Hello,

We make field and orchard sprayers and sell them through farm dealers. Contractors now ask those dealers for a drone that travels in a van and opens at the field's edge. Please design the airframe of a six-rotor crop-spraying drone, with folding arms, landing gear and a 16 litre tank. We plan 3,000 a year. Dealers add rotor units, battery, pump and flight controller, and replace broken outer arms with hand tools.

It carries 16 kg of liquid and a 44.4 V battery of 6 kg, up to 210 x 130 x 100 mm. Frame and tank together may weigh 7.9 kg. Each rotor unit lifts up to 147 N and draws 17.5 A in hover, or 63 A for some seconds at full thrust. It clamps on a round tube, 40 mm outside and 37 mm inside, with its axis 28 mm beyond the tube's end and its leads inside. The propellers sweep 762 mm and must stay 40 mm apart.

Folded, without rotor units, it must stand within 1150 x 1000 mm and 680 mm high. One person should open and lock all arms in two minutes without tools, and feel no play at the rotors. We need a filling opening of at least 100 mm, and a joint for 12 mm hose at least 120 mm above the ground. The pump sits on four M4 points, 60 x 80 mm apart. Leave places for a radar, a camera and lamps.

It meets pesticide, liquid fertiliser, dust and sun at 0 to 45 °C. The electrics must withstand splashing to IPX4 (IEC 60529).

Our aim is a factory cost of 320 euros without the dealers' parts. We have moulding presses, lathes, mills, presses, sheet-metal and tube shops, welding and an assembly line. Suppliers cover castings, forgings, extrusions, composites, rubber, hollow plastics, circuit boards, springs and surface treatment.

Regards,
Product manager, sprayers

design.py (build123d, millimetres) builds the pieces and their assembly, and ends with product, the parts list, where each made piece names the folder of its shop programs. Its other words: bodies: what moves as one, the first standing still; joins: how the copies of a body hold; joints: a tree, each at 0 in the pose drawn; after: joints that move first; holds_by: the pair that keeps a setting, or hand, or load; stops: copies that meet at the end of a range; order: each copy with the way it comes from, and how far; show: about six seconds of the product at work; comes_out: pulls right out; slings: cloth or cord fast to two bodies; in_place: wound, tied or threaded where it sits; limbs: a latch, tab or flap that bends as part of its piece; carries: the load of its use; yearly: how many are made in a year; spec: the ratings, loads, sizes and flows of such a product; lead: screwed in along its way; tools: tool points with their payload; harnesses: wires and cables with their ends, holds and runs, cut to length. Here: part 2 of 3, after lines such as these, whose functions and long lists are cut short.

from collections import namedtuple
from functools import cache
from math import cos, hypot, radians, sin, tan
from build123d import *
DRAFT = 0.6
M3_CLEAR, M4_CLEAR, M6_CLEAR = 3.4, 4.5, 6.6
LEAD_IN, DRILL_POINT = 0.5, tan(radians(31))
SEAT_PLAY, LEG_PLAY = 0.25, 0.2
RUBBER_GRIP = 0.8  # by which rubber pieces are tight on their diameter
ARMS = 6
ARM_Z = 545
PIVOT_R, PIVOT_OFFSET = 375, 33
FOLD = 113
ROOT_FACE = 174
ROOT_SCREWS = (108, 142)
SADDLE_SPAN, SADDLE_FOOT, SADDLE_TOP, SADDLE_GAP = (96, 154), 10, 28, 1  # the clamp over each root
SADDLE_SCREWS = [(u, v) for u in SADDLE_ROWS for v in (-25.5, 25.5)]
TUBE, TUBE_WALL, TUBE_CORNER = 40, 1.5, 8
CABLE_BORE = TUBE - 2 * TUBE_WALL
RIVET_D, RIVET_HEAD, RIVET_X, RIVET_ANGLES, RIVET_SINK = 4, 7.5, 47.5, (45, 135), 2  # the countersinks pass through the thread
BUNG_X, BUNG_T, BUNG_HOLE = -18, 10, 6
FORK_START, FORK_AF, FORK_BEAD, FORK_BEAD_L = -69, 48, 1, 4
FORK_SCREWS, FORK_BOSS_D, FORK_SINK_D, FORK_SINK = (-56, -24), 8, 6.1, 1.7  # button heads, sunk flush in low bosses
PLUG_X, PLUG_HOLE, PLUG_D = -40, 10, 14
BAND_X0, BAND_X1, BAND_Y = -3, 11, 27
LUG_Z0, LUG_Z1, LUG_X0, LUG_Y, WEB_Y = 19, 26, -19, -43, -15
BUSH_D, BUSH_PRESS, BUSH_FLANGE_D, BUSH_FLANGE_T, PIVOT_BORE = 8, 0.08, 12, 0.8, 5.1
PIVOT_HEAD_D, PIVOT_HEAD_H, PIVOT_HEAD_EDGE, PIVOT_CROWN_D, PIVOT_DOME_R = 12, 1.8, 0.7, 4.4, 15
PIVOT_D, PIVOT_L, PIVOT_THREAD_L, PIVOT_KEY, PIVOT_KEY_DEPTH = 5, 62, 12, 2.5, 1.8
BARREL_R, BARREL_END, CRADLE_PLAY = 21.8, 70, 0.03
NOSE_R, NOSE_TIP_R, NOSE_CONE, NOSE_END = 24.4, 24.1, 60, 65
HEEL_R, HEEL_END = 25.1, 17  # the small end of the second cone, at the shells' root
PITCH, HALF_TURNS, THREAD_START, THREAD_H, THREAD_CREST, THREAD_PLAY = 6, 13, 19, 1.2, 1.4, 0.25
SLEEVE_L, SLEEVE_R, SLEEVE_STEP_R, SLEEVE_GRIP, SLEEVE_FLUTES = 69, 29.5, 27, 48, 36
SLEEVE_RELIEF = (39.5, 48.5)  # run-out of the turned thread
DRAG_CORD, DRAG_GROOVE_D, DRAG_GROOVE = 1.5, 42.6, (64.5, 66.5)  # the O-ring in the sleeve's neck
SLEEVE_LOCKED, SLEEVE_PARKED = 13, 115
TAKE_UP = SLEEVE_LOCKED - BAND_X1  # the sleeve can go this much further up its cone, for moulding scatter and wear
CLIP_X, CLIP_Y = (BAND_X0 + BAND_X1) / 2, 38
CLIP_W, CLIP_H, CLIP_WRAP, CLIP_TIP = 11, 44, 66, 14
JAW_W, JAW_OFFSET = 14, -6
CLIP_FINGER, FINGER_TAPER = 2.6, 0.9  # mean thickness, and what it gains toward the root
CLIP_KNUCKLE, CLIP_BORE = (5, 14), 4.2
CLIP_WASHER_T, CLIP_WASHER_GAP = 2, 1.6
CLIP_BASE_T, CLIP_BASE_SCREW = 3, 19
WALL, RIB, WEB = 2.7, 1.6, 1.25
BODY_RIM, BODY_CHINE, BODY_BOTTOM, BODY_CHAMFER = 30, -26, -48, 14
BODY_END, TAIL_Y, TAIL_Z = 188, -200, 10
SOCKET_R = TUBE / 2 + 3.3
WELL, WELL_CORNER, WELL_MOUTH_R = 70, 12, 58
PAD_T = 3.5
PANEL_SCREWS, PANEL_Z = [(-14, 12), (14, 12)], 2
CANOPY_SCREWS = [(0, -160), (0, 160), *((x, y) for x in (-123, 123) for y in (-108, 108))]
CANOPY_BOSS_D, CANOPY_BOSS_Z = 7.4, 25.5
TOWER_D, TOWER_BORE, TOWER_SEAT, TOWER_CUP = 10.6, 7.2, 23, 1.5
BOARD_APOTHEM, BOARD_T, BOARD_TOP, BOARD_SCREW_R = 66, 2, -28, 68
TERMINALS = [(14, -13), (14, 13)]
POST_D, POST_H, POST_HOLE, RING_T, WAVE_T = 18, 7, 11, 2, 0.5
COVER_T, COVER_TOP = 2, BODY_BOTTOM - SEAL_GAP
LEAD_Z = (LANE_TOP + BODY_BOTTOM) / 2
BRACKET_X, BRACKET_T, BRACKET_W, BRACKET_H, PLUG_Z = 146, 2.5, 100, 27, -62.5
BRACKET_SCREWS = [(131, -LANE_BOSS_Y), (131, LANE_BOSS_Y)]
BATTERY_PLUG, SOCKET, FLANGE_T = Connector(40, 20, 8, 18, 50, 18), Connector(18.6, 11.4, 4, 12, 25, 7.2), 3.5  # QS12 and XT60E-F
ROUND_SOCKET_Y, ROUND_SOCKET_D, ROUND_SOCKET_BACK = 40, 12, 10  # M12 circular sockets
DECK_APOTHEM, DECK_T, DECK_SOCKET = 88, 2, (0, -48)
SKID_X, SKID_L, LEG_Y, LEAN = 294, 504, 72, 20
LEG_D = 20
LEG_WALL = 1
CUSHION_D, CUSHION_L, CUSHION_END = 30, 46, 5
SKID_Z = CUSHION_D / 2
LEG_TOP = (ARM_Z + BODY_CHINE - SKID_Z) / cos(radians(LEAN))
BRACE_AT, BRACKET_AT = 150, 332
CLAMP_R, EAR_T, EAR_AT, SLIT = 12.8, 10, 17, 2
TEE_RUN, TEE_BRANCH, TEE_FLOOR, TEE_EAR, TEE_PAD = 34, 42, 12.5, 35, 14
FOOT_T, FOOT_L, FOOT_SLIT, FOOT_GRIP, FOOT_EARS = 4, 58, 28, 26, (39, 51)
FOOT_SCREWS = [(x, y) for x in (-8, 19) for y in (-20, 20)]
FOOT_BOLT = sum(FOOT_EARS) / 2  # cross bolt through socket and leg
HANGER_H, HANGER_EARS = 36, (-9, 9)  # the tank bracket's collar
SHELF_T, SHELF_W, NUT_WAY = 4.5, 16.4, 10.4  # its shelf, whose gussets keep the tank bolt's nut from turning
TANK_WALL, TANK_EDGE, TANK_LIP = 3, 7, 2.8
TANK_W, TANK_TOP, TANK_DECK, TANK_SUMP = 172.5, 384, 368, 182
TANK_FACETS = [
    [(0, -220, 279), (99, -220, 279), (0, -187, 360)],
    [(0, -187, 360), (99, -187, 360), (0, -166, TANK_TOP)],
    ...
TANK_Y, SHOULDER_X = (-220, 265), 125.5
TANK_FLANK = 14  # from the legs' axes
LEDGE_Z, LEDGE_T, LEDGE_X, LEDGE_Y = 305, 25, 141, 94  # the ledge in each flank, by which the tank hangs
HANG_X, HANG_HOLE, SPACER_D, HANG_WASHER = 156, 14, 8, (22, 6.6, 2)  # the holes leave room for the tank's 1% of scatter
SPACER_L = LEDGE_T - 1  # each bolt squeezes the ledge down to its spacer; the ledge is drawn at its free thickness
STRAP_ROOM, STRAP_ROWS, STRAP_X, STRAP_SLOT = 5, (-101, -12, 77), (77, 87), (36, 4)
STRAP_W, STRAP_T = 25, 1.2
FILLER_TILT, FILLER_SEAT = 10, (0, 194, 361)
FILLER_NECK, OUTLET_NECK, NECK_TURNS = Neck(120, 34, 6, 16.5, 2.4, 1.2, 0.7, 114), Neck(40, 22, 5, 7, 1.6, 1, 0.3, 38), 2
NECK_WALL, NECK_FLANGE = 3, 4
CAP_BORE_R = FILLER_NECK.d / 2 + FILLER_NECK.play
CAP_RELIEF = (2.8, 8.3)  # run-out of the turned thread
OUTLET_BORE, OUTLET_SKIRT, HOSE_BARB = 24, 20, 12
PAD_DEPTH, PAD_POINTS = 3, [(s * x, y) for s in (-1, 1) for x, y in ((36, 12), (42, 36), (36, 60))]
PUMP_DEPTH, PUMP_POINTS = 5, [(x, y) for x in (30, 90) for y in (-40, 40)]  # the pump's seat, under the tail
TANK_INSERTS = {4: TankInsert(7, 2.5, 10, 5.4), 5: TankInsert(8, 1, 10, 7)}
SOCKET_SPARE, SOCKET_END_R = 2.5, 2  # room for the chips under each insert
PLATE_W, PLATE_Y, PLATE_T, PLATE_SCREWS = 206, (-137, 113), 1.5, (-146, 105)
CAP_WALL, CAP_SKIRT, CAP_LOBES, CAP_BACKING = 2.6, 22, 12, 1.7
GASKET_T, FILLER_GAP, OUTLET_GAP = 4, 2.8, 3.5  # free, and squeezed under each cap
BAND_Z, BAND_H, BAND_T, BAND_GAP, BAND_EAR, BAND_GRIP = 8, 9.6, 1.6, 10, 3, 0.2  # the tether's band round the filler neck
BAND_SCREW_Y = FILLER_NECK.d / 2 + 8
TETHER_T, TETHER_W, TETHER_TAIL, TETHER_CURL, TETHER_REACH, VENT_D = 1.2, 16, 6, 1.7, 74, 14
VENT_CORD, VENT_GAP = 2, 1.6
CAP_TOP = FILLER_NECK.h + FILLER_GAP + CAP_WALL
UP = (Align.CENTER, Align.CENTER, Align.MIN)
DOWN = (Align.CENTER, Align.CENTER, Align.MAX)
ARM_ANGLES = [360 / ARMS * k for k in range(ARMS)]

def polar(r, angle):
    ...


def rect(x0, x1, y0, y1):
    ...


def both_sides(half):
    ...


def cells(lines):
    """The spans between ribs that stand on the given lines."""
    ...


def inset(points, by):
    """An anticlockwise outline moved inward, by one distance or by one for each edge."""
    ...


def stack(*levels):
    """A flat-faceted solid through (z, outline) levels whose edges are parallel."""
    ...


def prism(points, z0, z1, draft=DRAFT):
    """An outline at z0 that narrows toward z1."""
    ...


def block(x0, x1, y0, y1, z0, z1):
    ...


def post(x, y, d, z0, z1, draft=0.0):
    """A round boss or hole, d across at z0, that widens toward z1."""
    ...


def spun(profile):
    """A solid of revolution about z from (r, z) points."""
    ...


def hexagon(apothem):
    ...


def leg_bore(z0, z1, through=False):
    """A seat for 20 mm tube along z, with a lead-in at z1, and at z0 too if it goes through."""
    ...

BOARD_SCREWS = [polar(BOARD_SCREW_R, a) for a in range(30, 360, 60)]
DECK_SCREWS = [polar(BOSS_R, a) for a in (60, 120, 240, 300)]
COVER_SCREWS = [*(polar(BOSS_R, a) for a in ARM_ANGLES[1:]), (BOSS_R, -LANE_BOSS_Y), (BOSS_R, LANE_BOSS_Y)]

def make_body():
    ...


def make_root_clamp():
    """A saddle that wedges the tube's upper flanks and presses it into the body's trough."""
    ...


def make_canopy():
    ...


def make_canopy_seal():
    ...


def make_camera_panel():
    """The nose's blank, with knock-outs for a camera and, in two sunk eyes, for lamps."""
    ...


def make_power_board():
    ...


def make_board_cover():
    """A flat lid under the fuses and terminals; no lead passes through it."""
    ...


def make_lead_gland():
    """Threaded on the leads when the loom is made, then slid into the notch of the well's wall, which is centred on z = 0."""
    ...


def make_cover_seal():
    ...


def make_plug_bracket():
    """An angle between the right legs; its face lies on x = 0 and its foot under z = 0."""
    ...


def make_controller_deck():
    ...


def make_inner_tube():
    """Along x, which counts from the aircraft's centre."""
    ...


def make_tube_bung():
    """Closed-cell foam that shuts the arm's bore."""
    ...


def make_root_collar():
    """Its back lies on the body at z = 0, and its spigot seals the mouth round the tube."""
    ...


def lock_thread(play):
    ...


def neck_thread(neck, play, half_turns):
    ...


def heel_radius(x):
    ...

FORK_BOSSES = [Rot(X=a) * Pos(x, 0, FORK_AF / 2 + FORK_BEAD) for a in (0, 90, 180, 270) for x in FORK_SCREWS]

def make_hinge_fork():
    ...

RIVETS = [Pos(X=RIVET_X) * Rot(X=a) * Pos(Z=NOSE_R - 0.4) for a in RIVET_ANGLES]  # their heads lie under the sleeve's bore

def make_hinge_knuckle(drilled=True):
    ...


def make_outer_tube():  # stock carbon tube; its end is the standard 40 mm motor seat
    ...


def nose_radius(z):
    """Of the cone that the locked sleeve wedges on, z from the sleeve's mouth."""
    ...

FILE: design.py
def make_lock_sleeve(threaded=True):
    """Along z from its mouth."""
    bore, neck, shoulder = NOSE_R + THREAD_PLAY, TUBE / 2 + 0.2, BARREL_END - SLEEVE_LOCKED + TAKE_UP
    cone, heel = NOSE_CONE - SLEEVE_LOCKED - TAKE_UP, HEEL_END - SLEEVE_LOCKED + TAKE_UP
    with BuildPart() as sleeve:
        with BuildSketch(Plane.XZ):
            Polygon((heel_radius(SLEEVE_LOCKED) + LEAD_IN, 0), (SLEEVE_R, 0), (SLEEVE_R - 0.5, SLEEVE_GRIP), (SLEEVE_STEP_R, SLEEVE_GRIP + 2),
                    (SLEEVE_STEP_R - 0.3, shoulder + 2), (neck + 3.6, shoulder + 5), (neck + 3.4, SLEEVE_L - LEAD_IN), (neck + 2.9, SLEEVE_L),
                    (neck, SLEEVE_L), (neck + 0.1, shoulder + 2), (nose_radius(shoulder), shoulder),
                    (nose_radius(cone), cone), (bore, cone - 1), *((heel_radius(SLEEVE_LOCKED + z), z) for z in (heel, LEAD_IN)), align=None)
        revolve()
        with PolarLocations(SLEEVE_R, SLEEVE_FLUTES, start_angle=5):
            add(stack((4, rect(-0.7, 1, -0.8, 0.8)), (SLEEVE_GRIP + 2, rect(-1.2, 1, -1.25, 1.25))), mode=Mode.SUBTRACT)
        with PolarLocations(SLEEVE_STEP_R, 2 * SLEEVE_FLUTES, start_angle=2.5):
            add(prism([(-0.8, 0), (0.5, -0.9), (0.5, 0.9)], shoulder + 4, SLEEVE_GRIP + 7), mode=Mode.SUBTRACT)
        if threaded:
            groove = lock_thread(THREAD_PLAY)
            add([post(0, 0, 2 * (NOSE_R + THREAD_H + THREAD_PLAY + 0.05), *SLEEVE_RELIEF), post(0, 0, DRAG_GROOVE_D, *DRAG_GROOVE)], mode=Mode.SUBTRACT)
            for k in range(-3, HALF_TURNS - 1):
                add(Pos(Z=THREAD_START - SLEEVE_LOCKED + k * PITCH / 2) * Rot(Z=180 * k) * groove, mode=Mode.SUBTRACT)
    return sleeve.part


def make_pivot_bush():
    r, length = (BUSH_D + BUSH_PRESS) / 2, LUG_Z1 - LUG_Z0
    with BuildPart() as bush:
        with BuildSketch(Plane.XZ):
            Polygon((PIVOT_BORE / 2, -length), (r - LEAD_IN, -length), (r, LEAD_IN - length), (r, 0), (BUSH_FLANGE_D / 2, 0),
                    (BUSH_FLANGE_D / 2, BUSH_FLANGE_T), (PIVOT_BORE / 2, BUSH_FLANGE_T), align=None)
        revolve()
    return bush.part


def pivot_screw_section():
    """Half the screw, whose head bears on z = 0."""
    r, head = PIVOT_D / 2, PIVOT_HEAD_D / 2
    with BuildSketch(mode=Mode.PRIVATE) as section:
        with BuildLine():
            shank = Polyline((PIVOT_CROWN_D / 2, PIVOT_HEAD_H), (0, PIVOT_HEAD_H), (0, -PIVOT_L), (r - LEAD_IN, -PIVOT_L), (r, LEAD_IN - PIVOT_L),
                             (r, 0), (head, 0), (head, PIVOT_HEAD_EDGE))
            RadiusArc(shank @ 0, shank @ 1, PIVOT_DOME_R)
        make_face()
    return section.sketch


def make_pivot_screw():
    """Stainless steel, with a low mushroom head; its plain shank carries the knuckle's eye, and the M5 thread begins inside the lower bush."""
    section = pivot_screw_section()
    with BuildPart() as pivot:
        revolve(Plane.XZ * section)
        with BuildSketch(Plane.XY.offset(PIVOT_HEAD_H)):
            RegularPolygon(PIVOT_KEY / 2, 6, major_radius=False)
        extrude(amount=-PIVOT_KEY_DEPTH, mode=Mode.SUBTRACT)
    return pivot.part


def make_fork_plug():
    r = (PLUG_HOLE + RUBBER_GRIP) / 2
    with BuildPart() as plug:
        with BuildSketch(Plane.XZ):
            Polygon((0, 0), (r - 2.2, 0), (r - 2, -5), (r - 0.7, -5), (r, -3.8), (r, 0), (PLUG_D / 2, 0), (PLUG_D / 2, 1),
                    (PLUG_D / 2 - 1, 1.8), (0, 1.8), align=None)
        revolve()
    return plug.part


def make_clip_base():
    """About the clip's axis; the plate lies on the -y side."""
    back, r = BAND_Y - CLIP_Y, CLIP_W / 2
    with BuildPart() as base:
        with BuildSketch(Plane.XZ.offset(-back)):
            RectangleRounded(BAND_X1 - BAND_X0, 2 * LUG_Z1 - 2, 2)
            with GridLocations(0, 2 * CLIP_BASE_SCREW, 1, 2):
                Circle(M3_CLEAR / 2, mode=Mode.SUBTRACT)
        extrude(amount=-CLIP_BASE_T)
        with BuildSketch(Plane.XY.offset(CLIP_KNUCKLE[0]), Plane.XY.offset(-CLIP_KNUCKLE[1])):
            Circle(r)
            Polygon((-2.4, back + 1), (2.4, back + 1), (2.2, 0), (-2.2, 0), align=None)
            Circle(CLIP_BORE / 2, mode=Mode.SUBTRACT)
        extrude(amount=CLIP_KNUCKLE[1] - CLIP_KNUCKLE[0])
    return base.part


# The clip points square at the folded tube of the next arm
HINGE = Pos(PIVOT_R, 0, 0)
FOLDED = HINGE * Pos(0, -PIVOT_OFFSET) * Rot(Z=-FOLD) * Pos(0, PIVOT_OFFSET)
CLIP_ANGLE = 360 / ARMS - FOLD + 90
CLIP_REACH = ((Rot(Z=360 / ARMS) * FOLDED).position - Vector(PIVOT_R + CLIP_X, CLIP_Y)).dot(Vector(polar(1, CLIP_ANGLE)))


CLIP_BENDS = (12, CLIP_REACH - 26)


def clip_plan(near, far):
    """The clip's dog-leg seen from above, so much to each side of its middle at the hinge and at the jaw."""
    line = [(-CLIP_W, 0, near), (CLIP_BENDS[0], 0, near), (CLIP_BENDS[1], JAW_OFFSET, far), (2 * CLIP_REACH, JAW_OFFSET, far)]
    return prism([(x, y - w) for x, y, w in line] + [(x, y + w) for x, y, w in reversed(line)], -CLIP_H, CLIP_H, 0)


def make_parking_clip():
    """About its hinge; the jaw opens toward +x, and its fingers thicken toward their root."""
    r, half, top = TUBE / 2, CLIP_W / 2, CLIP_H / 2
    waist, tip = CLIP_REACH - 16, CLIP_FINGER - FINGER_TAPER * cos(radians(CLIP_WRAP))
    lip = Vector(CLIP_REACH, 0) + Vector(polar(r + tip / 2, CLIP_WRAP))
    edge = lambda x: top - (top - 14) * (x - half) / (waist - half)
    with BuildPart() as clip:
        with BuildSketch(Plane.XZ):
            with Locations((CLIP_REACH - FINGER_TAPER, 0)):
                Circle(r + CLIP_FINGER)
            Polygon((0, -top), (half, -top), (waist, -14), (waist, 14), (half, top), (0, top), align=None)
            with Locations((CLIP_REACH, 0)):
                Circle(r, mode=Mode.SUBTRACT)
                Polygon((0, 0), polar(8 * r, -CLIP_WRAP), polar(8 * r, CLIP_WRAP), align=None, mode=Mode.SUBTRACT)
            for s in (1, -1):
                with Locations(Pos(lip.X, s * lip.Y) * Rot(Z=s * 28) * Pos(CLIP_TIP / 2, 0)):
                    SlotCenterToCenter(CLIP_TIP, tip - 0.06)
        extrude(amount=JAW_W, both=True)
        add(clip_plan(half, JAW_W / 2), mode=Mode.INTERSECT)
        Cylinder(half, CLIP_H)
        # Gaps for the base's knuckles; a rubber washer squeezed in the upper one gives the hinge its friction
        add([block(-half, half + 0.6, -half, half, *z)
             for z in ((CLIP_KNUCKLE[0] - 0.3, CLIP_KNUCKLE[1] + CLIP_WASHER_GAP), (-CLIP_KNUCKLE[1], 0.3 - CLIP_KNUCKLE[0]))], mode=Mode.SUBTRACT)
        Hole(CLIP_BORE / 2)
        # Ribbed web
        pockets, keep = [], (Plane.XZ * post(CLIP_REACH - FINGER_TAPER, 0, 2 * (r + CLIP_FINGER), -JAW_W, JAW_W), clip_plan(1.1, 1.1))
        for x0, x1 in cells([half + 1.5, 14.5, 22, 29.5, 37, waist - 1]):
            upper = [(x0, 0.45 * edge(x0) + RIB / 2), (x1, 0.45 * edge(x1) + RIB / 2), (x1, edge(x1) - 2.2), (x0, edge(x0) - 2.2)]
            lower = [(x0, RIB / 2), (x1, RIB / 2), (x1, upper[1][1] - RIB), (x0, upper[0][1] - RIB)]
            pockets += [(Plane.XZ * prism(points, side, -JAW_OFFSET - side)).cut(*keep).solids().sort_by(Axis.Y)[k]
                        for points in (upper, lower) for side, k in ((-JAW_W / 2, -1), (JAW_W / 2 - JAW_OFFSET, 0))]
        add(pockets + [pocket.mirror(Plane.XY) for pocket in pockets], mode=Mode.SUBTRACT)
        add([Plane.XZ * prism(rect(3.6, half + 0.7, *z), s * half, s * 1.1, 1)
             for z in ((-3.2, 3.2), (17.2, top - 1.6), (1.6 - top, -15.6)) for s in (1, -1)], mode=Mode.SUBTRACT)
    return clip.part


# ---- Landing gear

def gear_tube(z0, z1, holes=()):
    with BuildPart() as tube:
        with BuildSketch(Plane.XY.offset(z0)):
            Circle(LEG_D / 2)
            Circle(LEG_D / 2 - LEG_WALL, mode=Mode.SUBTRACT)
        extrude(amount=z1 - z0)
        for z in holes:
            with Locations(Pos(Z=z) * Rot(Y=90)):
                Hole(M3_CLEAR / 2)
    return tube.part


def make_leg():
    """The mitred top bears flat on the body."""
    with BuildPart() as leg:
        add(gear_tube(TEE_FLOOR, LEG_TOP + LEG_D, [BRACE_AT]))
        add([Plane.XZ * post(0, z, M3_CLEAR, -LEG_D, LEG_D) for z in (BRACKET_AT, LEG_TOP - FOOT_BOLT)], mode=Mode.SUBTRACT)
        split(bisect_by=Plane(Pos(Z=LEG_TOP) * Rot(Y=LEAN)), keep=Keep.BOTTOM)
    return leg.part


def make_skid():
    return gear_tube(-SKID_L / 2, SKID_L / 2, [-LEG_Y, LEG_Y])


def make_leg_brace():
    return gear_tube(TEE_FLOOR - LEG_Y, LEG_Y - TEE_FLOOR)


def bolt_pads():
    """The seats for head and nut of a cross bolt along z."""
    return [post(0, 0, 8, s * TEE_PAD, s * 10, 10) for s in (1, -1)]


def make_tee():
    """The run lies along x, the slit branch along +y."""
    with BuildPart() as tee:
        Cylinder(CLAMP_R, TEE_RUN, rotation=(0, 90, 0))
        Cylinder(CLAMP_R - 0.1, TEE_BRANCH, rotation=(-90, 0, 0), align=UP)
        with BuildSketch():
            with Locations((EAR_AT - 2, TEE_EAR)):
                RectangleRounded(15, 12, 3)
        extrude(amount=EAR_T / 2, both=True, taper=1)
        add(bolt_pads())
        add([Plane.YZ * leg_bore(-TEE_RUN / 2, TEE_RUN / 2, True), Plane.ZX * leg_bore(TEE_FLOOR, TEE_BRANCH)], mode=Mode.SUBTRACT)
        add(Plane.ZX * post(0, 0, LEG_D - 2 * LEG_WALL, 0, TEE_FLOOR, DRAFT), mode=Mode.SUBTRACT)
        add(block(0, 30, TEE_RUN / 2 + 1, TEE_BRANCH, -SLIT / 2, SLIT / 2), mode=Mode.SUBTRACT)
        with Locations((0, 0), (EAR_AT, TEE_EAR)):
            Hole(M3_CLEAR / 2)
    return tee.part


FOOT_AXIS = Plane((0, 0, 0), x_dir=(cos(radians(LEAN)), 0, sin(radians(LEAN))), z_dir=(sin(radians(LEAN)), 0, -cos(radians(LEAN))))


def make_leg_socket(drilled=True):
    """Its flange lies under z = 0; the leg leaves downward and toward +x."""
    with BuildPart() as socket:
        add(FOOT_AXIS * post(0, 0, 2 * CLAMP_R + 1, -10, FOOT_L))
        with BuildSketch(Plane(FOOT_AXIS.location * Rot(X=90))):
            with Locations((EAR_AT - 2, sum(FOOT_EARS) / 2)):
                RectangleRounded(15, 24, 3)
        extrude(amount=EAR_T / 2, both=True, taper=1)
        with Locations(*[FOOT_AXIS.location * Pos(EAR_AT, 0, z) * Rot(X=90) for z in FOOT_EARS]):
            Hole(M3_CLEAR / 2)
        across = FOOT_AXIS.location * Pos(Z=FOOT_BOLT) * Rot(X=90)
        add([across * pad for pad in bolt_pads()])
        add(across * post(0, 0, M3_CLEAR, -LEG_D, LEG_D), mode=Mode.SUBTRACT)
        # Gussets, outward and to both sides
        with BuildSketch(Plane(FOOT_AXIS.location * Rot(X=90))):
            Polygon((11, -10), (24, -10), (24, -5), (12, 20), (11, 20), align=None)
        extrude(amount=1.5, both=True)
        level = lambda z, y: (z, both_sides([(1.7 - y * tan(radians(1)), -y), (1.7, 0), (1.7 - y * tan(radians(1)), y)]))
        add(FOOT_AXIS * stack(level(0, 26), level(3, 26), level(32, 12)))
        split(bisect_by=Plane.XY, keep=Keep.BOTTOM)
        with BuildSketch() as flange:
            Polygon((-15, -22), (-9, -27), (25, -27), (26, 0), (25, 27), (-9, 27), (-15, 22), (-16, 0), align=None)
            fillet([v for v in flange.vertices() if v.Y], 4)
            if drilled:
                with Locations(*FOOT_SCREWS):
                    Circle(M4_CLEAR / 2, mode=Mode.SUBTRACT)
        slab = extrude(amount=-FOOT_T - 1, mode=Mode.PRIVATE)
        for s in (1, -1):
            slab = slab.split(Plane(Pos(0, s * FOOT_SCREWS[1][1], -FOOT_T) * Rot(X=s * DRAFT)))
        add(slab)
        add(FOOT_AXIS * post(0, 0, LEG_D + 2 * LEG_PLAY, FOOT_GRIP, -10, DRAFT), mode=Mode.SUBTRACT)
        add([FOOT_AXIS * leg_bore(FOOT_GRIP, FOOT_L), FOOT_AXIS * block(0, 30, -SLIT / 2, SLIT / 2, FOOT_SLIT, FOOT_L)], mode=Mode.SUBTRACT)
    return socket.part


# From the tank bracket's collar to the underside of its level shelf, on the tank bolt's axis
SHELF = Pos(Z=-BRACKET_AT) * Rot(Y=LEAN) * Pos(HANG_X - SKID_X, 0, LEDGE_Z + HANG_WASHER[2] - SKID_Z)


def make_tank_bracket(drilled=True):
    """A slit collar about z, cross-bolted to its leg, with a gusseted shelf toward -x under which the tank's ledge hangs."""
    half = HANGER_H / 2
    tip, lip, heel = ((SHELF * Pos(x, 0, z)).position for x, z in ((-10, 0), (-10, SHELF_T + 6), (20, 0)))
    with BuildPart() as bracket:
        with BuildSketch(Plane.XZ):
            Polygon((tip.X, tip.Z), (heel.X, heel.Z), (-9, heel.Z), (-9, half - 2), (-CLAMP_R, half - 2), (lip.X, lip.Z), align=None)
        extrude(amount=SHELF_W / 2, both=True)
        add(SHELF * block(-30, 40, -NUT_WAY / 2, NUT_WAY / 2, SHELF_T, 60), mode=Mode.SUBTRACT)
        add(post(0, 0, 2 * CLAMP_R, -half, half))
        with BuildSketch(Plane.XZ):
            with Locations((EAR_AT - 2, 0)):
                RectangleRounded(15, HANGER_H - 4, 3)
        extrude(amount=EAR_T / 2, both=True, taper=1)
        add([Plane.XZ * pad for pad in bolt_pads()])
        add([Plane.XZ * post(x, z, M3_CLEAR, -LEG_D, LEG_D) for x, z in ((0, 0), *((EAR_AT, z) for z in HANGER_EARS))], mode=Mode.SUBTRACT)
        add([leg_bore(-half, half, True), block(0, 30, -SLIT / 2, SLIT / 2, -HANGER_H, HANGER_H)], mode=Mode.SUBTRACT)
        if drilled:
            add(SHELF * post(0, 0, M6_CLEAR, -1, SHELF_T + 1), mode=Mode.SUBTRACT)
    return bracket.part


def make_skid_cushion():
    """The skid's end lies at z = 0."""
    r, bore, mouth = CUSHION_D / 2, (LEG_D - RUBBER_GRIP) / 2, CUSHION_END - CUSHION_L
    with BuildPart() as cushion:
        with BuildSketch(Plane.XZ) as section:
            Polygon((0, 0), (bore, 0), (bore, mouth + 1), (bore + 0.7, mouth), (bore + 2.2, mouth), (r, mouth + 12),
                    (r, CUSHION_END), (0, CUSHION_END), align=None)
            fillet(section.vertices().group_by(Axis.X)[-1], 6)
        revolve()
    return cushion.part


# ---- Tank

GEAR = [Rot(Z=a) * Pos(SKID_X, 0, SKID_Z) * Rot(Y=-LEAN) for a in (0, 180)]  # z up the legs, x outward
FILLER = Pos(FILLER_SEAT) * Rot(X=-FILLER_TILT)
OUTLET = Pos(0, 0, TANK_SUMP) * Rot(X=180)


def facet(a, b, c):
    a, b, c = Vector(a), Vector(b), Vector(c)
    return Plane(a, x_dir=b - a, z_dir=(b - a).cross(c - a))


TANK_PAD, PUMP_PAD = facet(*TANK_FACETS[0]), facet(*TANK_FACETS[5])
PAD_INSERTS = [TANK_PAD.location * Pos(x, y, -PAD_DEPTH) for x, y in PAD_POINTS]
PUMP_INSERTS = [PUMP_PAD.location * Pos(x, y, -PUMP_DEPTH) for x, y in PUMP_POINTS]
PLATE_INSERTS = [Pos(0, y, TANK_DECK) for y in PLATE_SCREWS]
SHOULDER_INSERTS = [Pos(s * SHOULDER_X, y, TANK_TOP) for s in (1, -1) for y in (-77, 77)]
NOSE_INSERTS = [FILLER * Pos(s * 60, -52) for s in (1, -1)]
HANGERS = [Rot(Z=a) * Pos(HANG_X, s * LEG_Y, LEDGE_Z) for a in (0, 180) for s in (-1, 1)]


@cache
def insert_socket(d, wall):
    """The blind socket that a core pin leaves for an insert, or with a wall the closed boss that the melt forms round that pin."""
    r, depth = TANK_INSERTS[d].socket / 2 + wall, TANK_INSERTS[d].length + SOCKET_SPARE + wall
    mouth = [(r, -wall - 1), (r + 1.1, 0.1 - wall), (0, 0.1 - wall)] if wall else [(r, -LEAD_IN), (r + LEAD_IN, 0), (0, 0)]
    with BuildPart() as socket:
        add(spun([(0, -depth), (r, -depth), *mouth]))
        fillet(socket.edges().sort_by(Axis.Z)[0], SOCKET_END_R + wall)
    return socket.part


def tank_form(wall):
    """The tank's outside, or with a wall its inside, in the product's frame."""
    def recess(floor, depth, lean, top=12):
        """A hollow from z = -depth upward, whose sides lean by one angle, or each by its own."""
        leans = lean if isinstance(lean, list) else [lean] * len(floor)
        low = inset(floor, [-wall * tan(radians(45 - a / 2)) for a in leans])
        hollow = stack((-depth - wall, low), (top, inset(low, [-(top + depth + wall) * tan(radians(a)) for a in leans])))
        return hollow.fillet(4 + wall, [e for e in hollow.edges() if e.center().Z < top - 1])

    def bearer(y0, y1):
        """A bar across the battery bed, on which the plate lies."""
        bar = prism(inset(rect(-STRAP_X[1], STRAP_X[1], y0, y1), wall * tan(radians(22.5))), -wall, -wall - STRAP_ROOM - 1, -45)
        return Pos(Z=TANK_DECK) * bar.fillet(4 - wall, [e for e in bar.edges() if e.center().Z > -wall - STRAP_ROOM])

    with BuildPart() as form:
        add(prism(inset(rect(-TANK_W, TANK_W, *TANK_Y), TANK_EDGE), TANK_SUMP + TANK_EDGE, TANK_TOP - TANK_EDGE, 0))
        for plane in [*(facet(*points) for points in TANK_FACETS), Plane(GEAR[0] * Pos(X=-TANK_FLANK) * Rot(Y=90))]:
            for s in (1, -1) if abs(plane.z_dir.X) > 0.01 else (1,):
                o, n = plane.origin, plane.z_dir
                split(bisect_by=Plane((s * o.X, o.Y, o.Z), z_dir=(s * n.X, n.Y, n.Z)).offset(-TANK_EDGE), keep=Keep.BOTTOM)
        offset(amount=TANK_EDGE - wall, kind=Kind.ARC)
        top, bed = Pos(Z=TANK_TOP), PLATE_W / 2 + 1
        hollows = [
            FILLER * recess(rect(-200, 200, -90, 110), 0, 45, 50),  # filler deck
            *(Rot(Z=a) * top * recess(rect(LEDGE_X, 200, -LEDGE_Y, LEDGE_Y), TANK_TOP - LEDGE_Z, [18, 2, 18, 2]) for a in (0, 180)),  # ledges
            top * recess(rect(-200, 200, -46, -16), 10, 50),  # saddles in the shoulders
            top * recess(rect(-bed, bed, -220, PLATE_Y[1] + 8), TANK_TOP - TANK_DECK + STRAP_ROOM, 25),  # battery bed
            TANK_PAD * recess(both_sides([(70, -45), (44, 71)]), PAD_DEPTH, 55),  # radar pad
            PUMP_PAD * recess(rect(-30, 110, -62, 62), PUMP_DEPTH, 55),  # pump seat
            *(Pos(s * SHOULDER_X, 0, TANK_TOP) * recess(rect(-3.3, 3.3, 8, 60), 5, 20) for s in (1, -1)),  # slots in the shoulders
            *(place * Pos(Z=-LEDGE_T) * Rot(X=180) * recess(rect(-17, 40, -17, 17), 0, 15, 50) for place in HANGERS),  # washer seats
        ]
        for hollow in hollows:
            add(hollow, mode=Mode.SUBTRACT)
            fillet(form.edges(Select.NEW), TANK_LIP - wall / 2)
        # The straps pass between the bearers, and the bed drains past their ends to the tail
        ends = [PLATE_SCREWS[0] - 12, *(y + s * (STRAP_SLOT[0] / 2 + STRAP_ROOM) for y in STRAP_ROWS for s in (-1, 1)), PLATE_Y[1] + 14]
        add([bearer(min(y0, PLATE_SCREWS[1] - 11), y1) for y0, y1 in zip(ends[::2], ends[1::2])])
        # The hanger holes lean with the filler's axis, along which the mould opens
        r, half = HANG_HOLE / 2 + wall, LEDGE_T / 2 - wall
        rings = [(r + 2, half + 1), (r + 0.2, half - 0.8), (r, 0), (r + 0.2, 0.8 - half), (r + 2, -half - 1)]
        tunnel = Solid.make_loft([Wire.make_circle(size, Plane((0, z * tan(radians(FILLER_TILT)), z - LEDGE_T / 2))) for size, z in rings], ruled=True)
        add([Pos(place.position) * tunnel for place in HANGERS], mode=Mode.SUBTRACT)
        for places, d in ((PAD_INSERTS + PUMP_INSERTS, 4), (PLATE_INSERTS + SHOULDER_INSERTS + NOSE_INSERTS, 5)):
            add([place * insert_socket(d, wall) for place in places], mode=Mode.SUBTRACT)
    return form.part


def make_tank():
    """Built about its filler neck, which is z."""
    own = FILLER.inverse()
    with BuildPart() as tank:
        add(own * tank_form(0))
        add(own * tank_form(TANK_WALL), mode=Mode.SUBTRACT)
        add([own * place * post(0, 0, neck.hole - 0.05, 1, -TANK_WALL - 1) for place, neck in ((FILLER, FILLER_NECK), (OUTLET, OUTLET_NECK))], mode=Mode.SUBTRACT)
    return tank.part


def welded_neck(neck, bore):
    """Injection moulded, as a rotomoulded thread scatters too much for its cap, and spin-welded into the tank, whose face is z = 0."""
    r, spigot = neck.d / 2, neck.hole / 2 - LEG_PLAY
    with BuildPart() as part:
        with BuildSketch(Plane.XZ.rotated((0, 0, 70))):
            Polygon((spigot - LEAD_IN, -TANK_WALL), (spigot, LEAD_IN - TANK_WALL), (spigot, 0), (r + NECK_FLANGE, 0), (r + NECK_FLANGE, 2),
                    (r, NECK_WALL), (r, neck.h - LEAD_IN), (r - LEAD_IN, neck.h), *bore, (spigot - 1.8, -TANK_WALL), align=None)
        revolve()
        add(neck_thread(neck, 0, range(2 * NECK_TURNS)))
    return part.part


def make_filler_neck():
    r = FILLER_NECK.d / 2 - NECK_WALL
    return welded_neck(FILLER_NECK, [(r + 0.3, FILLER_NECK.h), (r - 0.2, NECK_WALL), (r - 1.9, 1)])


def make_outlet_neck():
    lip = OUTLET_NECK.h - NECK_WALL
    return welded_neck(OUTLET_NECK, [(OUTLET_BORE / 2, OUTLET_NECK.h), (OUTLET_BORE / 2, lip), (OUTLET_NECK.d / 2 - NECK_WALL - 0.4, lip)])


def make_battery_plate():
    half, (rear, front) = PLATE_W / 2, PLATE_Y
    with BuildPart() as plate:
        with BuildSketch() as flat:
            Polygon(*both_sides([(28, rear - 18), (38, rear), (half, rear), (half, front)]), align=None)
            fillet(flat.vertices(), 8)
            with Locations(*[Pos(s * 40, y) * Rot(Z=-s * 30) for s in (1, -1) for y in range(-104, 0, 18)]):
                SlotOverall(54, 6, mode=Mode.SUBTRACT)
            with Locations(*[(x, y) for x in (0, *STRAP_X, *(-x for x in STRAP_X)) for y in STRAP_ROWS]):
                SlotOverall(*STRAP_SLOT, rotation=90, mode=Mode.SUBTRACT)
            with Locations(*[(0, y) for y in PLATE_SCREWS]):
                Circle(M6_CLEAR / 2, mode=Mode.SUBTRACT)
            with Locations((0, PLATE_SCREWS[0])):
                SlotCenterToCenter(5, M6_CLEAR, rotation=90, mode=Mode.SUBTRACT)  # for the tank's scatter
        extrude(amount=PLATE_T)
    return plate.part


def make_battery_strap():
    """Threaded under the plate, whose underside is z = 0, and drawn flat until a pack is put in; its free end is left off"""
    with BuildPart() as strap:
        with BuildSketch(Plane.XZ), Locations((0, PLATE_T / 2)):
            span = 2 * STRAP_X[0] - STRAP_SLOT[1]
            RectangleRounded(span + 2 * STRAP_T, PLATE_T + 2 * STRAP_T, STRAP_T)
            Rectangle(span, PLATE_T, mode=Mode.SUBTRACT)
        extrude(amount=STRAP_W / 2, both=True)
    return strap.part


def cap_groove_z(neck, gap):
    """From a cap's floor to where its groove passes +x; the gasket lifts the cap against the lower flanks."""
    return neck.start - neck.h - gap + neck.play * tan(radians(30))


def cap_thread(neck, gap):
    """The run-out and the groove in a cap that is screwed down on its gasket."""
    down = Pos(Z=cap_groove_z(neck, gap) - neck.start)
    run_out = post(0, 0, neck.d + 2 * (neck.ridge + neck.play + 0.05), -CAP_RELIEF[0], -CAP_RELIEF[1])
    return [run_out, *(down * groove for groove in neck_thread(neck, neck.play, range(-2, 2 * NECK_TURNS + 1)))]


def make_filler_cap(threaded=True):
    """The inside of its top lies at z = 0."""
    r, outer = CAP_BORE_R, CAP_BORE_R + FILLER_NECK.ridge + CAP_BACKING
    with BuildPart() as cap:
        add(post(0, 0, 2 * outer, CAP_WALL, -CAP_SKIRT, 1))
        fillet(cap.edges().sort_by(Axis.Z)[-1], 2)
        with PolarLocations(outer - 9.8, CAP_LOBES):
            add(post(0, 0, 22, 0, -CAP_SKIRT, 1))
        add(spun([(0, 0), (r, 0), (r + 0.22, 1 - CAP_SKIRT), (r + 1, -CAP_SKIRT), (0, -CAP_SKIRT)]), mode=Mode.SUBTRACT)
        if threaded:
            for groove in cap_thread(FILLER_NECK, FILLER_GAP):
                add(groove, mode=Mode.SUBTRACT)
        with BuildSketch(Plane.XY.offset(CAP_WALL)) as sectors:
            Circle(r - 6)
            Circle(18, mode=Mode.SUBTRACT)
            with PolarLocations(r / 2, 3, start_angle=90):
                Rectangle(r, 18, mode=Mode.SUBTRACT)
            fillet(sectors.vertices(), 3)
        extrude(amount=-0.7, mode=Mode.SUBTRACT)
        Hole(VENT_D / 2)
    return cap.part


def make_vent_knob():
    """Snapped into the cap, whose top lies at z = 0. Its head squeezes an O-ring, round which the tether turns."""
    r, head = VENT_D / 2 - 0.1, VENT_GAP
    with BuildPart() as knob:
        with BuildSketch(Plane.XZ):
            Polygon((r - 1.5, -7), (r - LEAD_IN, -7), (r + 0.5, -CAP_WALL - 1), (r + 0.5, -CAP_WALL), (r, -CAP_WALL),
                    (r, head), (14, head), (13.95, head + 1.4), (13, head + 2.4), (0.8, head + 2.4), (0.8, head), (r - 1.7, head), align=None)
        revolve()
    return knob.part


def band_openings():
    with BuildSketch(mode=Mode.PRIVATE) as openings:
        SlotOverall(34, 4)
        with Locations((BAND_SCREW_Y, 0)):
            Circle(M3_CLEAR / 2)
    return openings.sketch


def make_neck_band():
    """A slotted band with two ears, about the filler's axis; its screw also holds the tether."""
    r, half, ears = (FILLER_NECK.d - BAND_GRIP) / 2, BAND_H / 2, BAND_GAP / 2 + BAND_EAR
    lean = half * tan(radians(1.5))
    with BuildPart() as band:
        add([prism(rect(-ears, ears, r - 1, BAND_SCREW_Y + half), 0, z) for z in (half, -half)])
        fillet([e for e in band.edges().filter_by(Axis.X) if e.center().Y > BAND_SCREW_Y and abs(e.center().Z) > 1], 4)
        add(spun([(0, -half), (r + BAND_T - lean, -half), (r + BAND_T, 0), (r + BAND_T - lean, half), (0, half)]))
        for z in (half, -half):
            add([post(0, 0, 2 * r, 0, z, 1.5), prism(rect(-BAND_GAP / 2, BAND_GAP / 2, 0, 2 * r), 0, z, -DRAFT)], mode=Mode.SUBTRACT)
        extrude(Plane.YZ * band_openings(), 2 * r, both=True, mode=Mode.SUBTRACT)
    return band.part


TETHER_Z = BAND_Z + TETHER_CURL
TETHER_R = (CAP_TOP + 0.2 - TETHER_Z - TETHER_T) / 2
TETHER_EYE, TETHER_WRAP = (13.5, VENT_D / 2 + VENT_CORD + 0.6), 300


def tether_leaf():
    with BuildSketch(mode=Mode.PRIVATE) as leaf:
        Circle(TETHER_EYE[0])
        Rectangle(TETHER_W, TETHER_REACH, align=(Align.CENTER, Align.MIN))
        Circle(TETHER_EYE[1], mode=Mode.SUBTRACT)
    return leaf.sketch


def make_cap_tether():
    """Its eye turns under the vent knob, and its tail is curled round the band's screw."""
    with BuildPart() as tether:
        extrude(Pos(Z=TETHER_T + 2 * TETHER_R) * tether_leaf(), TETHER_T)
        with BuildSketch(Plane.XZ.offset(-TETHER_REACH)):
            Rectangle(TETHER_W, TETHER_T, align=(Align.CENTER, Align.MIN))
        revolve(axis=Axis((0, TETHER_REACH, TETHER_T + TETHER_R), (1, 0, 0)), revolution_arc=180)
        add(block(-TETHER_TAIL / 2, TETHER_TAIL / 2, BAND_SCREW_Y, TETHER_REACH, 0, TETHER_T))
        with BuildSketch(Plane.XZ.offset(-BAND_SCREW_Y)):
            Rectangle(TETHER_TAIL, TETHER_T, align=(Align.CENTER, Align.MIN))
        revolve(axis=Axis((0, BAND_SCREW_Y, -TETHER_CURL), (1, 0, 0)), revolution_arc=TETHER_WRAP)
    return tether.part


def make_outlet_cap(threaded=True):
    """With a barb for 12 mm hose."""
    r, barb, skirt = OUTLET_NECK.d / 2 + OUTLET_NECK.play, HOSE_BARB / 2, OUTLET_SKIRT
    outer = r + OUTLET_NECK.ridge + CAP_BACKING
    with BuildPart() as cap:
        add(post(0, 0, 2 * outer, CAP_WALL, -skirt, 1))
        with PolarLocations(outer - 1.3, CAP_LOBES):
            add(post(0, 0, 4.6, 1, -skirt, 1))
        add(spun([(0, 0), (barb, 0), (barb, 10), (barb + 0.7, 10), (barb, 16), (barb + 0.7, 16), (barb - 0.6, 22), (0, 22)]))
        add(spun([(0, 22), (barb - 2, 22), (barb - 1.7, 0), (r, 0), (r + 0.2, 1 - skirt), (r + 1, -skirt), (0, -skirt)]), mode=Mode.SUBTRACT)
        if threaded:
            for groove in cap_thread(OUTLET_NECK, OUTLET_GAP):
                add(groove, mode=Mode.SUBTRACT)
    return cap.part


def ring(outer, inner, thickness):
    with BuildPart() as part:
        Cylinder(outer / 2, thickness, align=UP)
        Hole(inner / 2)
    return part.part


def make_filler_gasket():
    """Soft closed-cell EPDM sponge, which bears on the outer 2.5 mm of the neck's rim, so that a hand squeezes it by 30%."""
    return ring(2 * CAP_BORE_R + RUBBER_GRIP, FILLER_NECK.d - 6.4, GASKET_T)


def make_outlet_gasket():
    return ring(OUTLET_NECK.d - 0.4, OUTLET_BORE + 7, GASKET_T)


# ---- Bought parts

CAP_HEADS = {4: (7, 3), 6: (10, 5)}  # ISO 4762: head, key
BUTTON_HEADS = {3: (5.7, 2), 4: (7.6, 2.5), 5: (9.5, 3), 8: (14, 5)}  # ISO 7380: head, key
M4_WASHER = (9, 4.3, 0.8)  # ISO 7089

LOCK_NUTS = {3: (5.5, 2.4, 4), 4: (7, 3.2, 5), 5: (8, 4.7, 6.2), 6: (10, 5.2, 7)}  # ISO 10511, M5 and M6 ISO 7040: flats, hexagon, height


def screw(d, length, head, key):
    with BuildPart() as part:
        add(spun([(0, -length), (0.38 * d, -length), (d / 2, 0.12 * d - length), (d / 2, 0), *head]))
        with BuildSketch(Plane.XY.offset(head[-1][1])):
            RegularPolygon(key / 2, 6, major_radius=False)
        extrude(amount=-0.55 * head[-1][1], mode=Mode.SUBTRACT)
    return part.part


def make_cap_screw(d, length):
    r, key = CAP_HEADS[d][0] / 2, CAP_HEADS[d][1]
    return screw(d, length, [(r, 0), (r, 0.9 * d), (0.9 * r, d), (0, d)], key)


def make_button_screw(d, length):
    r, key, h = BUTTON_HEADS[d][0] / 2, BUTTON_HEADS[d][1], 0.55 * d
    return screw(d, length, [(r, 0), (r, 0.15 * h), (0.88 * r, 0.5 * h), (0.48 * r, h), (0, h)], key)


def make_tapping_screw():
    with BuildPart() as part:
        add(spun([(0, -9.5), (0.3, -9.5), (1.45, -7.2), (1.45, 0), (2.75, 0), (2.75, 1.4), (1.8, 2.4), (0, 2.4)]))
        with Locations(Pos(Z=2.4), Pos(Z=2.4) * Rot(Z=90)):
            Box(3, 0.7, 1.3, align=DOWN, mode=Mode.SUBTRACT)
    return part.part


def make_lock_nut(d):
    flats, hexagon_h, height = LOCK_NUTS[d]
    with BuildPart() as nut:
        with BuildSketch():
            RegularPolygon(flats / 2, 6, major_radius=False)
        extrude(amount=hexagon_h)
        with Locations((0, 0, hexagon_h)):
            Cone(0.47 * flats, 0.4 * flats, height - hexagon_h, align=UP)
        Hole(d / 2)
    return nut.part


def make_insert(d, length):
    with BuildPart() as insert:
        Cylinder((d + 1) / 2, length, align=DOWN)
        Hole(d / 2)
    return insert.part


def make_tank_insert(d):
    """Its face lies on z = 0; the cutting slot in its tapered end is left off"""
    size = TANK_INSERTS[d]
    with BuildPart() as insert:
        add(spun([(0, -size.length), (size.socket / 2, -size.length), (size.d / 2, size.pitch - size.length), (size.d / 2, 0), (0, 0)]))
        Hole(d / 2)
    return insert.part


def make_rivet():
    """A sealed countersunk blind rivet as set; its head's face lies on z = 0."""
    head, r, grip = RIVET_HEAD / 2, (RIVET_D + 0.1) / 2, NOSE_R - 0.4 - CABLE_BORE / 2 + 0.1
    with BuildPart() as rivet:
        add(spun([(0, -2), (1.1, -2), (1.1, 0), (head, 0), (r, r - head), (r, -grip), (r + 0.9, -grip - 0.15), (r + 0.9, -grip - 1.4),
                  (r - 0.3, -grip - 3), (0, -grip - 3)]))
    return rivet.part


def make_connector(size):
    """A two-pole connector that looks through its panel from behind; the flange, with M3 nuts in it, lies under z = 0."""
    with BuildPart() as connector:
        with BuildSketch():
            RectangleRounded(size.screws + 8, size.h + 3, 3)
            with GridLocations(size.screws, 0, 2, 1):
                Circle(3 / 2, mode=Mode.SUBTRACT)
        extrude(amount=-FLANGE_T)
        with BuildSketch(Plane.XY.offset(-size.back)):
            RectangleRounded(size.w, size.h, 2)
        extrude(amount=size.back + size.front)
        with BuildSketch(Plane.XY.offset(size.front)):  # room for the other half's shroud and pins
            RectangleRounded(size.w - 2.6, size.h - 2.8, 1)
            RectangleRounded(size.w - 5.2, size.h - 5.2, 1, mode=Mode.SUBTRACT)
            with GridLocations(size.poles, 0, 2, 1):
                Circle(size.poles / 4)
        extrude(amount=-0.7 * size.h, mode=Mode.SUBTRACT)
    return connector.part


def make_round_socket():
    """An M12 panel socket with a potted back; its hexagon lies under z = 0."""
    with BuildPart() as socket:
        add([post(0, 0, ROUND_SOCKET_D, -ROUND_SOCKET_BACK, 12), prism(hexagon(7.5), 0, -4, 0)])
        add(spun(rect(4.1, 5, 4, 12)), mode=Mode.SUBTRACT)
    return socket.part


def make_round_socket_nut():
    with BuildPart() as nut:
        add(prism(hexagon(7.5), 0, 2.5, 0))
        Hole(ROUND_SOCKET_D / 2)
    return nut.part


def make_vent_valve():
    """A duckbill that lets air in and no liquid out; its flange lies under z = 0."""
    with BuildPart() as valve:
        Cylinder(5.6, 1.5, align=DOWN)
        with BuildSketch(Plane.YZ):
            Polygon(*both_sides([(0.6, -11), (3, -5), (3, -1)]), align=None)
        extrude(amount=3, both=True)
        Hole(2, depth=5)
    return valve.part


def make_o_ring(bore, cord):
    with BuildPart() as o_ring:
        Torus((bore + cord) / 2, cord / 2)
    return o_ring.part


def make_strainer():
    """A mesh thimble; its rim stands on z = 0."""
    r = OUTLET_BORE / 2 - 0.2
    with BuildPart() as strainer:
        add(spun([(0, -14), (r - 1, -14), (r, 0), (r + 3, 0), (r + 3, OUTLET_GAP), (r - 0.5, OUTLET_GAP), (r - 1.5, -13.5), (0, -13.5)]))
        with GridLocations(4, 4, 4, 4):
            Hole(1.4)
    return strainer.part


def make_terminal_post():
    """A brass solder nut under the board, whose underside is z = 0."""
    with BuildPart() as terminal:
        Cylinder(POST_D / 2, POST_H, align=DOWN)
        Cylinder(POST_HOLE / 2 - 0.05, BOARD_T, align=UP)
        Hole(8 / 2)
    return terminal.part


# ---- Where the copies stand

FLIP, ALONG_X, REARWARD = Rot(X=180), Plane.YZ.location, Plane.XZ.location
CENTRE = Pos(Z=ARM_Z)
ROOTS = [CENTRE * Rot(Z=a) for a in ARM_ANGLES]
FORKS = [root * HINGE for root in ROOTS]
OUTERS = [root * FOLDED for root in ROOTS]
PIVOTS = [fork * Pos(0, -PIVOT_OFFSET) for fork in FORKS]
CLIP_BASES = [fork * Pos(CLIP_X, CLIP_Y) for fork in FORKS]
CLIPS = [base * Rot(Z=CLIP_ANGLE) for base in CLIP_BASES]
BAND_HOLES = [fork * Pos(CLIP_X, BAND_Y, s * CLIP_BASE_SCREW) * Rot(X=-90) for fork in FORKS for s in (1, -1)]
NOSE = CENTRE * Pos(0, BODY_END, PANEL_Z) * Rot(Z=180) * REARWARD
UNDERSIDE = CENTRE * Pos(Z=BODY_BOTTOM)
COVER = CENTRE * Pos(Z=COVER_TOP)
BOARD = CENTRE * Pos(Z=BOARD_TOP - BOARD_T)
DECK = CENTRE * Pos(Z=BODY_RIM)
PLUG_PANEL = CENTRE * Pos(BRACKET_X - BRACKET_T, 0, PLUG_Z) * ALONG_X
CONNECTORS = [(PLUG_PANEL, BATTERY_PLUG, BRACKET_T), (DECK * Pos(DECK_SOCKET), SOCKET, DECK_T)]
ROUND_SOCKETS = [PLUG_PANEL * Pos(X=s * ROUND_SOCKET_Y) for s in (-1, 1)]
GLAND = CENTRE * Pos(WELL + WALL / 2, 0, LEAD_Z) * ALONG_X
SADDLE_HOLES = [root * Pos(at) for root in ROOTS for at in SADDLE_SCREWS]
LEGS = [(side * Pos(0, s * LEG_Y), s) for side in GEAR for s in (-1, 1)]
LEG_SOCKETS = [leg * Pos(Z=LEG_TOP) * Rot(Y=LEAN) for leg, s in LEGS]
OUTWARD = Rot(Y=90)
TEE_BOLTS = [leg * Pos(Z=z) * OUTWARD for z in (0, BRACE_AT) for leg, s in LEGS]
CROSS_BOLTS = [leg * Pos(Z=z) * Rot(X=-90 * s) for z in (BRACKET_AT, LEG_TOP - FOOT_BOLT) for leg, s in LEGS]
EARS = [
    *(leg * Pos(0, -s * EAR_AT, TEE_EAR) * OUTWARD for leg, s in LEGS),
    *(leg * Pos(0, -s * TEE_EAR, BRACE_AT - EAR_AT) * OUTWARD for leg, s in LEGS),
    *(leg * Pos(EAR_AT, 0, BRACKET_AT + z) * Rot(X=-90 * s) for leg, s in LEGS for z in HANGER_EARS),
    *(leg * Pos(EAR_AT, 0, LEG_TOP - z) * Rot(X=-90 * s) for leg, s in LEGS for z in FOOT_EARS),
]
CAP = FILLER * Pos(Z=CAP_TOP - CAP_WALL)
BAND_SCREW = FILLER * Pos(0, BAND_SCREW_Y, BAND_Z) * OUTWARD
OUTLET_MOUTH = OUTLET * Pos(Z=OUTLET_NECK.h)

if __name__ == "__main__":
    inner_tube, collar, fork, knuckle = make_inner_tube(), make_root_collar(), make_hinge_fork(), make_hinge_knuckle()
    outer_tube, sleeve, bush, plug = make_outer_tube(), make_lock_sleeve(), make_pivot_bush(), make_fork_plug()
    clip_base, clip, root_clamp, bung = make_clip_base(), make_parking_clip(), make_root_clamp(), make_tube_bung()
    leg, skid, brace, tee = make_leg(), make_skid(), make_leg_brace(), make_tee()
    leg_socket, tank_bracket, cushion = make_leg_socket(), make_tank_bracket(), make_skid_cushion()
    button = {size: make_button_screw(*size) for size in [(3, 6), (3, 8), (3, 10), (3, 16), (3, 25), (3, 35), (4, 14), (5, 8), (8, 10)]}
    cap_screw = {size: make_cap_screw(*size) for size in [(4, 10), (4, 30), (4, 50), (6, 45)]}
    tapping_screw, wave_washer, clip_washer = make_tapping_screw(), ring(16, 8.4, WAVE_T), ring(9, 4.3, CLIP_WASHER_T)
    nut = {d: make_lock_nut(d) for d in LOCK_NUTS}
    insert, tank_insert = {3: make_insert(3, 6), 4: make_insert(4, 12)}, {d: make_tank_insert(d) for d in (4, 5)}
    washer, tank_washer, spacer = ring(*M4_WASHER), ring(*HANG_WASHER), ring(SPACER_D, 6.2, SPACER_L)
    terminal_post, round_socket, round_socket_nut = make_terminal_post(), make_round_socket(), make_round_socket_nut()
    rivet, sleeve_ring, strap, pivot_screw = make_rivet(), make_o_ring(TUBE, DRAG_CORD), make_battery_strap(), make_pivot_screw()
    assembly = Compound(children=[
        CENTRE * make_body(),  # Body-1
        CENTRE * make_canopy(),  # Canopy-1
        DECK * make_canopy_seal(),  # Canopy seal-1
        *[CENTRE * Pos(x, y, TOWER_SEAT) * FLIP * button[3, 8] for x, y in CANOPY_SCREWS],  # Canopy screw
        *[CENTRE * Pos(x, y, CANOPY_BOSS_Z) * FLIP * insert[3] for x, y in CANOPY_SCREWS],  # Canopy insert
        *[DECK * Pos(at) * insert[3] for at in DECK_SCREWS],  # Body insert
        *[UNDERSIDE * Pos(at) * FLIP * insert[3] for at in COVER_SCREWS + BRACKET_SCREWS],  # Body insert
        *[place * Pos(Z=SADDLE_FOOT - SADDLE_GAP) * insert[4] for place in SADDLE_HOLES],  # Root insert
        NOSE * make_camera_panel(),  # Camera panel-1
        *[NOSE * Pos(x, y, COVER_T) * button[3, 10] for x, y in PANEL_SCREWS],  # Panel screw
        *[NOSE * Pos(x, y, -WALL - 0.19) * FLIP * nut[3] for x, y in PANEL_SCREWS],  # Panel nut
        DECK * make_controller_deck(),  # Controller deck-1
        *[DECK * Pos(x, y, DECK_T) * button[3, 8] for x, y in DECK_SCREWS],  # Deck screw
        BOARD * make_power_board(),  # Power board-1
        *[BOARD * Pos(at) * FLIP * tapping_screw for at in BOARD_SCREWS],  # Board screw
        *[BOARD * Pos(at) * terminal_post for at in TERMINALS],  # Terminal post
        *[BOARD * Pos(x, y, -POST_H - RING_T) * FLIP * wave_washer for x, y in TERMINALS],  # Terminal washer
        *[BOARD * Pos(x, y, -POST_H - RING_T - WAVE_T) * FLIP * button[8, 10] for x, y in TERMINALS],  # Terminal screw
        COVER * make_board_cover(),  # Board cover-1
        COVER * make_cover_seal(),  # Cover seal-1
        *[COVER * Pos(x, y, -COVER_T) * FLIP * button[3, 8] for x, y in COVER_SCREWS],  # Cover screw
        GLAND * make_lead_gland(),  # Lead gland-1
        UNDERSIDE * Pos(X=BRACKET_X) * make_plug_bracket(),  # Plug bracket-1
        *[UNDERSIDE * Pos(x, y, -BRACKET_T) * FLIP * button[3, 8] for x, y in BRACKET_SCREWS],  # Bracket screw
        PLUG_PANEL * make_connector(BATTERY_PLUG),  # Battery plug-1
        CONNECTORS[1][0] * make_connector(SOCKET),  # Power socket-1
        *[place * Pos(s * size.screws / 2, 0, wall) * button[3, 6] for place, size, wall in CONNECTORS for s in (1, -1)],  # Connector screw
        ROUND_SOCKETS[0] * round_socket,  # Pump socket-1
        ROUND_SOCKETS[1] * round_socket,  # Signal socket-1
        *[place * Pos(Z=BRACKET_T) * round_socket_nut for place in ROUND_SOCKETS],  # Connector nut
        *[place * inner_tube for place in ROOTS],  # Inner tube
        *[place * Pos(X=ROOT_FACE) * ALONG_X * collar for place in ROOTS],  # Root collar
        *[place * Pos(u, 0, -SOCKET_R) * FLIP * washer for place in ROOTS for u in ROOT_SCREWS],  # Root washer
        *[place * Pos(u, 0, -SOCKET_R - M4_WASHER[2]) * FLIP * cap_screw[4, 10] for place in ROOTS for u in ROOT_SCREWS],  # Root screw
        *[place * root_clamp for place in ROOTS],  # Root clamp
        *[place * Pos(Z=SADDLE_TOP) * washer for place in SADDLE_HOLES],  # Saddle washer
        *[place * Pos(Z=SADDLE_TOP + M4_WASHER[2]) * cap_screw[4, 30] for place in SADDLE_HOLES],  # Saddle screw
        *[place * Pos(X=BUNG_X) * ALONG_X * bung for place in FORKS],  # Tube bung
        *[place * fork for place in FORKS],  # Hinge fork
        *[place * boss * Pos(Z=-FORK_SINK) * button[3, 8] for place in FORKS for boss in FORK_BOSSES],  # Fork screw
        *[place * Rot(X=a) * Pos(PLUG_X, 0, FORK_AF / 2) * plug for place in FORKS for a in (0, 180)],  # Fork plug
        *[place * Rot(X=a) * Pos(Z=LUG_Z1) * bush for place in PIVOTS for a in (0, 180)],  # Pivot bush
        *[place * Pos(Z=LUG_Z1 + BUSH_FLANGE_T) * pivot_screw for place in PIVOTS],  # Pivot screw
        *[place * FLIP * Pos(Z=LUG_Z1 + BUSH_FLANGE_T) * nut[5] for place in PIVOTS],  # Pivot nut
        *[place * knuckle for place in OUTERS],  # Hinge knuckle
        *[place * outer_tube for place in OUTERS],  # Outer tube
        *[place * Pos(X=SLEEVE_PARKED) * ALONG_X * Rot(Z=-90) * sleeve for place in OUTERS],  # Lock sleeve
        *[place * Pos(X=SLEEVE_PARKED + sum(DRAG_GROOVE) / 2) * ALONG_X * sleeve_ring for place in OUTERS],  # Sleeve ring
        *[place * at * rivet for place in OUTERS for at in RIVETS],  # Tube rivet
        *[place * insert[3] for place in BAND_HOLES],  # Fork insert
        *[place * Pos(Z=CLIP_BASE_T) * button[3, 8] for place in BAND_HOLES],  # Base screw
        *[place * clip_base for place in CLIP_BASES],  # Clip base
        *[place * Pos(Z=CLIP_KNUCKLE[1]) * clip_washer for place in CLIPS],  # Clip washer
        *[place * clip for place in CLIPS],  # Parking clip
        *[place * Pos(Z=CLIP_H / 2) * cap_screw[4, 50] for place in CLIPS],  # Clip screw
        *[place * FLIP * Pos(Z=CLIP_H / 2) * nut[4] for place in CLIPS],  # Clip nut
        *[place * leg_socket for place in LEG_SOCKETS],  # Leg socket
        *[place * Pos(x, y, -FOOT_T) * FLIP * button[4, 14] for place in LEG_SOCKETS for x, y in FOOT_SCREWS],  # Socket screw
        *[place * Pos(x, y, PAD_T) * nut[4] for place in LEG_SOCKETS for x, y in FOOT_SCREWS],  # Socket nut
        *[place * leg for place, s in LEGS],  # Leg
        *[side * Rot(X=90) * skid for side in GEAR],  # Skid
        *[side * Pos(Z=BRACE_AT) * Rot(X=90) * brace for side in GEAR],  # Leg brace
        *[place * Plane((0, 0, 0), x_dir=(0, -s, 0), z_dir=(-s, 0, 0)).location * tee for place, s in LEGS],  # Tee
        *[place * Plane((0, 0, BRACE_AT), x_dir=(0, 0, -1), z_dir=(-s, 0, 0)).location * tee for place, s in LEGS],  # Tee
        *[place * Pos(Z=TEE_PAD) * button[3, 35] for place in TEE_BOLTS],  # Tee bolt
        *[place * FLIP * Pos(Z=TEE_PAD) * nut[3] for place in TEE_BOLTS],  # Tee nut
        *[place * Pos(Z=TEE_PAD) * button[3, 35] for place in CROSS_BOLTS],  # Cross bolt
        *[place * FLIP * Pos(Z=TEE_PAD) * nut[3] for place in CROSS_BOLTS],  # Cross nut
        *[place * Pos(Z=EAR_T / 2) * button[3, 16] for place in EARS],  # Clamp screw
        *[place * FLIP * Pos(Z=EAR_T / 2) * nut[3] for place in EARS],  # Clamp nut
        *[side * Rot(X=a) * Pos(Z=SKID_L / 2) * cushion for side in GEAR for a in (90, -90)],  # Skid cushion
        *[place * Pos(Z=BRACKET_AT) * tank_bracket for place, s in LEGS],  # Tank bracket
        FILLER * make_tank(),  # Tank-1
        FILLER * make_filler_neck(),  # Filler neck-1
        OUTLET * make_outlet_neck(),  # Outlet neck-1
        *[place * Pos(Z=z) * tank_washer for z in (0, -LEDGE_T - HANG_WASHER[2]) for place in HANGERS],  # Tank washer
        *[place * Pos(Z=-LEDGE_T) * spacer for place in HANGERS],  # Tank spacer
        *[place * FLIP * Pos(Z=LEDGE_T + HANG_WASHER[2]) * cap_screw[6, 45] for place in HANGERS],  # Tank bolt
        *[place * Pos(Z=HANG_WASHER[2] + SHELF_T) * nut[6] for place in HANGERS],  # Tank nut
        *[place * tank_insert[4] for place in PAD_INSERTS + PUMP_INSERTS],  # Pad insert
        *[place * tank_insert[5] for place in PLATE_INSERTS + SHOULDER_INSERTS + NOSE_INSERTS],  # Plate insert
        Pos(Z=TANK_DECK) * make_battery_plate(),  # Battery plate-1
        *[place * Pos(Z=PLATE_T) * button[5, 8] for place in PLATE_INSERTS],  # Plate screw
        *[Pos(0, y, TANK_DECK) * strap for y in STRAP_ROWS[::2]],  # Battery strap
        CAP * make_filler_cap(),  # Filler cap-1
        CAP * Pos(Z=-GASKET_T) * make_filler_gasket(),  # Filler gasket-1
        CAP * Pos(Z=CAP_WALL) * make_vent_knob(),  # Vent knob-1
        CAP * Pos(Z=CAP_WALL + VENT_GAP / 2) * make_o_ring(VENT_D, VENT_CORD),  # Vent ring-1
        CAP * Pos(Z=CAP_WALL + VENT_GAP) * make_vent_valve(),  # Vent valve-1
        FILLER * Pos(Z=TETHER_Z) * make_cap_tether(),  # Cap tether-1
        FILLER * Pos(Z=BAND_Z) * make_neck_band(),  # Neck band-1
        BAND_SCREW * Pos(Z=BAND_GAP / 2 + BAND_EAR) * button[3, 25],  # Band screw-1
        BAND_SCREW * FLIP * Pos(Z=BAND_GAP / 2 + BAND_EAR) * nut[3],  # Band nut-1
        OUTLET_MOUTH * Pos(Z=OUTLET_GAP) * make_outlet_cap(),  # Outlet cap-1
        OUTLET_MOUTH * make_outlet_gasket(),  # Outlet gasket-1
        OUTLET_MOUTH * make_strainer(),  # Strainer-1
    ])


# ---- The product

X, Y, Z, BACK_X, BACK_Y, BELOW = (1, 0, 0), (0, 1, 0), (0, 0, 1), (-1, 0, 0), (0, -1, 0), (0, 0, -1)
EACH_ARM = range(1, ARMS + 1)


def point(place, x=0, y=0, z=0):
    return [round(v, 4) for v in (place * Pos(x, y, z)).position]


def way(place, direction):
    return [round(v, 6) for v in (place * Pos(direction)).position - place.position]


def batch(piece, count, number=1, skip=0):
    """The names of the number-th lot of count copies."""
    return [f"{piece}-{skip + (number - 1) * count + k + 1}" for k in range(count)]


def put(copies, direction, travel, place=Location()):
    return {"put": [copies] if isinstance(copies, str) else copies, "from": way(place, direction), "travel": travel}


def next_arm(n, step=1):
    return (n - 1 + step) % ARMS + 1


def clear_of(n):
    """The next arm parks across hinge n, so it is swung out a little first."""
    return {f"fold {next_arm(n)}": 40}
